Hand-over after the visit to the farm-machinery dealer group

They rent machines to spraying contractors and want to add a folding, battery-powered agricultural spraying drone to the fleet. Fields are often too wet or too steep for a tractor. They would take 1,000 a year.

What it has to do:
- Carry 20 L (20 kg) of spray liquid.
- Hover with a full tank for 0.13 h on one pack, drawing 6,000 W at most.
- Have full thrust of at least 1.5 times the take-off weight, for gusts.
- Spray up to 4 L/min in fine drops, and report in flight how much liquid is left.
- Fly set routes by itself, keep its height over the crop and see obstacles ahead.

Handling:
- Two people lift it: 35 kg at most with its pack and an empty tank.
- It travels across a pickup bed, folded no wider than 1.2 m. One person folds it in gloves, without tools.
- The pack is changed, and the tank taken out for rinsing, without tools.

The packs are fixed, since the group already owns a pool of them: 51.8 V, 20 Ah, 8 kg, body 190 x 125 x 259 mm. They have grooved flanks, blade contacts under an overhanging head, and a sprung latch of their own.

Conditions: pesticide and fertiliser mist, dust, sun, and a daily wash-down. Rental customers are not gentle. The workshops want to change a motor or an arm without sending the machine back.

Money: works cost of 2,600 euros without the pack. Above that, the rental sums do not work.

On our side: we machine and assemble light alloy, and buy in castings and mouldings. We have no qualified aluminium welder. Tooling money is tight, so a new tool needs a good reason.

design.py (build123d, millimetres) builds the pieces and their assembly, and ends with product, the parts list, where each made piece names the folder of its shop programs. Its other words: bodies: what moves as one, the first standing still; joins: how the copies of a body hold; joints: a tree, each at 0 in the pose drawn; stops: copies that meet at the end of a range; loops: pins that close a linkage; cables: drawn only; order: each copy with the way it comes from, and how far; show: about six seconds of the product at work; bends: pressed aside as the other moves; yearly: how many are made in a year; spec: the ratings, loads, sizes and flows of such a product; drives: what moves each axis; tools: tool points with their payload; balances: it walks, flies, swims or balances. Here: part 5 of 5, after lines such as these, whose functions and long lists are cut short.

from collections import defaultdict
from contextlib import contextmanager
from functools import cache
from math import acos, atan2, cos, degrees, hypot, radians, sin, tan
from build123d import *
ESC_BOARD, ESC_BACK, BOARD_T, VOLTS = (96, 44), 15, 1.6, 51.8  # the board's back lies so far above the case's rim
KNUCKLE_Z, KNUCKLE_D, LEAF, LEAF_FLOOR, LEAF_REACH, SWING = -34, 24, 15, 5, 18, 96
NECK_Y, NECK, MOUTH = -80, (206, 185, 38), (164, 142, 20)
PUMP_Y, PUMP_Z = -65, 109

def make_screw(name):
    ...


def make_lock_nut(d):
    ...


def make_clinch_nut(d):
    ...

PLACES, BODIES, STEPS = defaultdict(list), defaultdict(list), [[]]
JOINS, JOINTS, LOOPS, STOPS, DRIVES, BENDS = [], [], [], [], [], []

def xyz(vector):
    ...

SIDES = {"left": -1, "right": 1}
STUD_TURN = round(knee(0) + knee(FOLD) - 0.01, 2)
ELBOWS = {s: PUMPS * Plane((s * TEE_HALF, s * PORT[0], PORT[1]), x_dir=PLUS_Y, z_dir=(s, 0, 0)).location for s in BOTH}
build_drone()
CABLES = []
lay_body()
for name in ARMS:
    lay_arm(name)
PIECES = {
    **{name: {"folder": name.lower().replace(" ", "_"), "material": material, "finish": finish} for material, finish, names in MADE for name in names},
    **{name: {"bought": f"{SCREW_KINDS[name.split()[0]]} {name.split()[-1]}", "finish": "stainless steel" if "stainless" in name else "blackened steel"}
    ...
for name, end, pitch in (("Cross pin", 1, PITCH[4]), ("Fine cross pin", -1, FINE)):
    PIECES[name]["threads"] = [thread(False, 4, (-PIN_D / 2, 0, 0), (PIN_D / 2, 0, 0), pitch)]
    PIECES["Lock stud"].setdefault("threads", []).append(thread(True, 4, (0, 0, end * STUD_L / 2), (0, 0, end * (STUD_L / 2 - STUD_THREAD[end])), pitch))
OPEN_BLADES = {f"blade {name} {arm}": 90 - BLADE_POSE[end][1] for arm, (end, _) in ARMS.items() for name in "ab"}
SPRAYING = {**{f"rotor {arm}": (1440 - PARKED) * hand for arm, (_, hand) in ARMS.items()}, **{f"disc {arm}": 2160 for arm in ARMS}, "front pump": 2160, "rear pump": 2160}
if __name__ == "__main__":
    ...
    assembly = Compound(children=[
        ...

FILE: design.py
        *[place * make_screw("TAPPING 2.9x6.5") for place in PLACES["Tapping screw 2.9x6.5"]],  # Tapping screw 2.9x6.5
        *[place * make_screw("TAPPING 2.9x9.5") for place in PLACES["Tapping screw 2.9x9.5"]],  # Tapping screw 2.9x9.5
        *[place * make_screw("TAPPING 3.5x13") for place in PLACES["Tapping screw 3.5x13"]],  # Tapping screw 3.5x13
        *[place * make_screw("TAPPING 3.5x38") for place in PLACES["Tapping screw 3.5x38"]],  # Tapping screw 3.5x38
        *[place * make_lock_nut(4) for place in PLACES["Nut M4"]],  # Nut M4
        *[place * make_lock_nut(5) for place in PLACES["Nut M5"]],  # Nut M5
        *[place * make_lock_nut(6) for place in PLACES["Nut M6"]],  # Nut M6
        *[place * make_clinch_nut(3) for place in PLACES["Clinch nut M3"]],  # Clinch nut M3
        *[place * make_clinch_nut(5) for place in PLACES["Clinch nut M5"]],  # Clinch nut M5
    ])

product = {
    "name": "Agricultural spraying drone",
    "yearly": 1000,
    "pieces": PIECES,
    "bodies": dict(BODIES),
    "joins": JOINS,
    "joints": JOINTS,
    "loops": LOOPS,
    "stops": STOPS,
    "bends": BENDS,
    "drives": DRIVES,
    "tools": [{"on": "Tank-1", "at": [0, NECK_Y, 450], "payload_kg": 20}],
    "balances": True,
    "cables": CABLES,
    "order": STEPS[0],
    "show": [{"move": {**OPEN_BLADES, "stalk rear left": SWING, "stalk rear right": SWING}, "seconds": 1}, {"light": True, "seconds": 0.2},
             {"move": {**SPRAYING, "camera": 25}, "seconds": 2.6, "steady": True},
             {"move": dict.fromkeys([*OPEN_BLADES, "stalk rear left", "stalk rear right"], 0), "seconds": 0.8},
             *({"move": {f"stud {end} {side}": STUD_TURN for side in SIDES}, "seconds": 1} for end in ("rear", "front"))],  # the rear arms fold first: the ways of the two cross
    "spec": {"grams": 31500, "volts": VOLTS, "watts": 6000, "run_hours": 0.13,  # the mass with the battery and an empty tank; power and time with a full one
             "flows": [{"of": "water", "bar": 1, "in": [0, PUMP_Y, PUMP_Z + 60], "out": xyz((elbow * Pos(12, 0, 13)).position), "bore": 5} for elbow in ELBOWS.values()]},
}
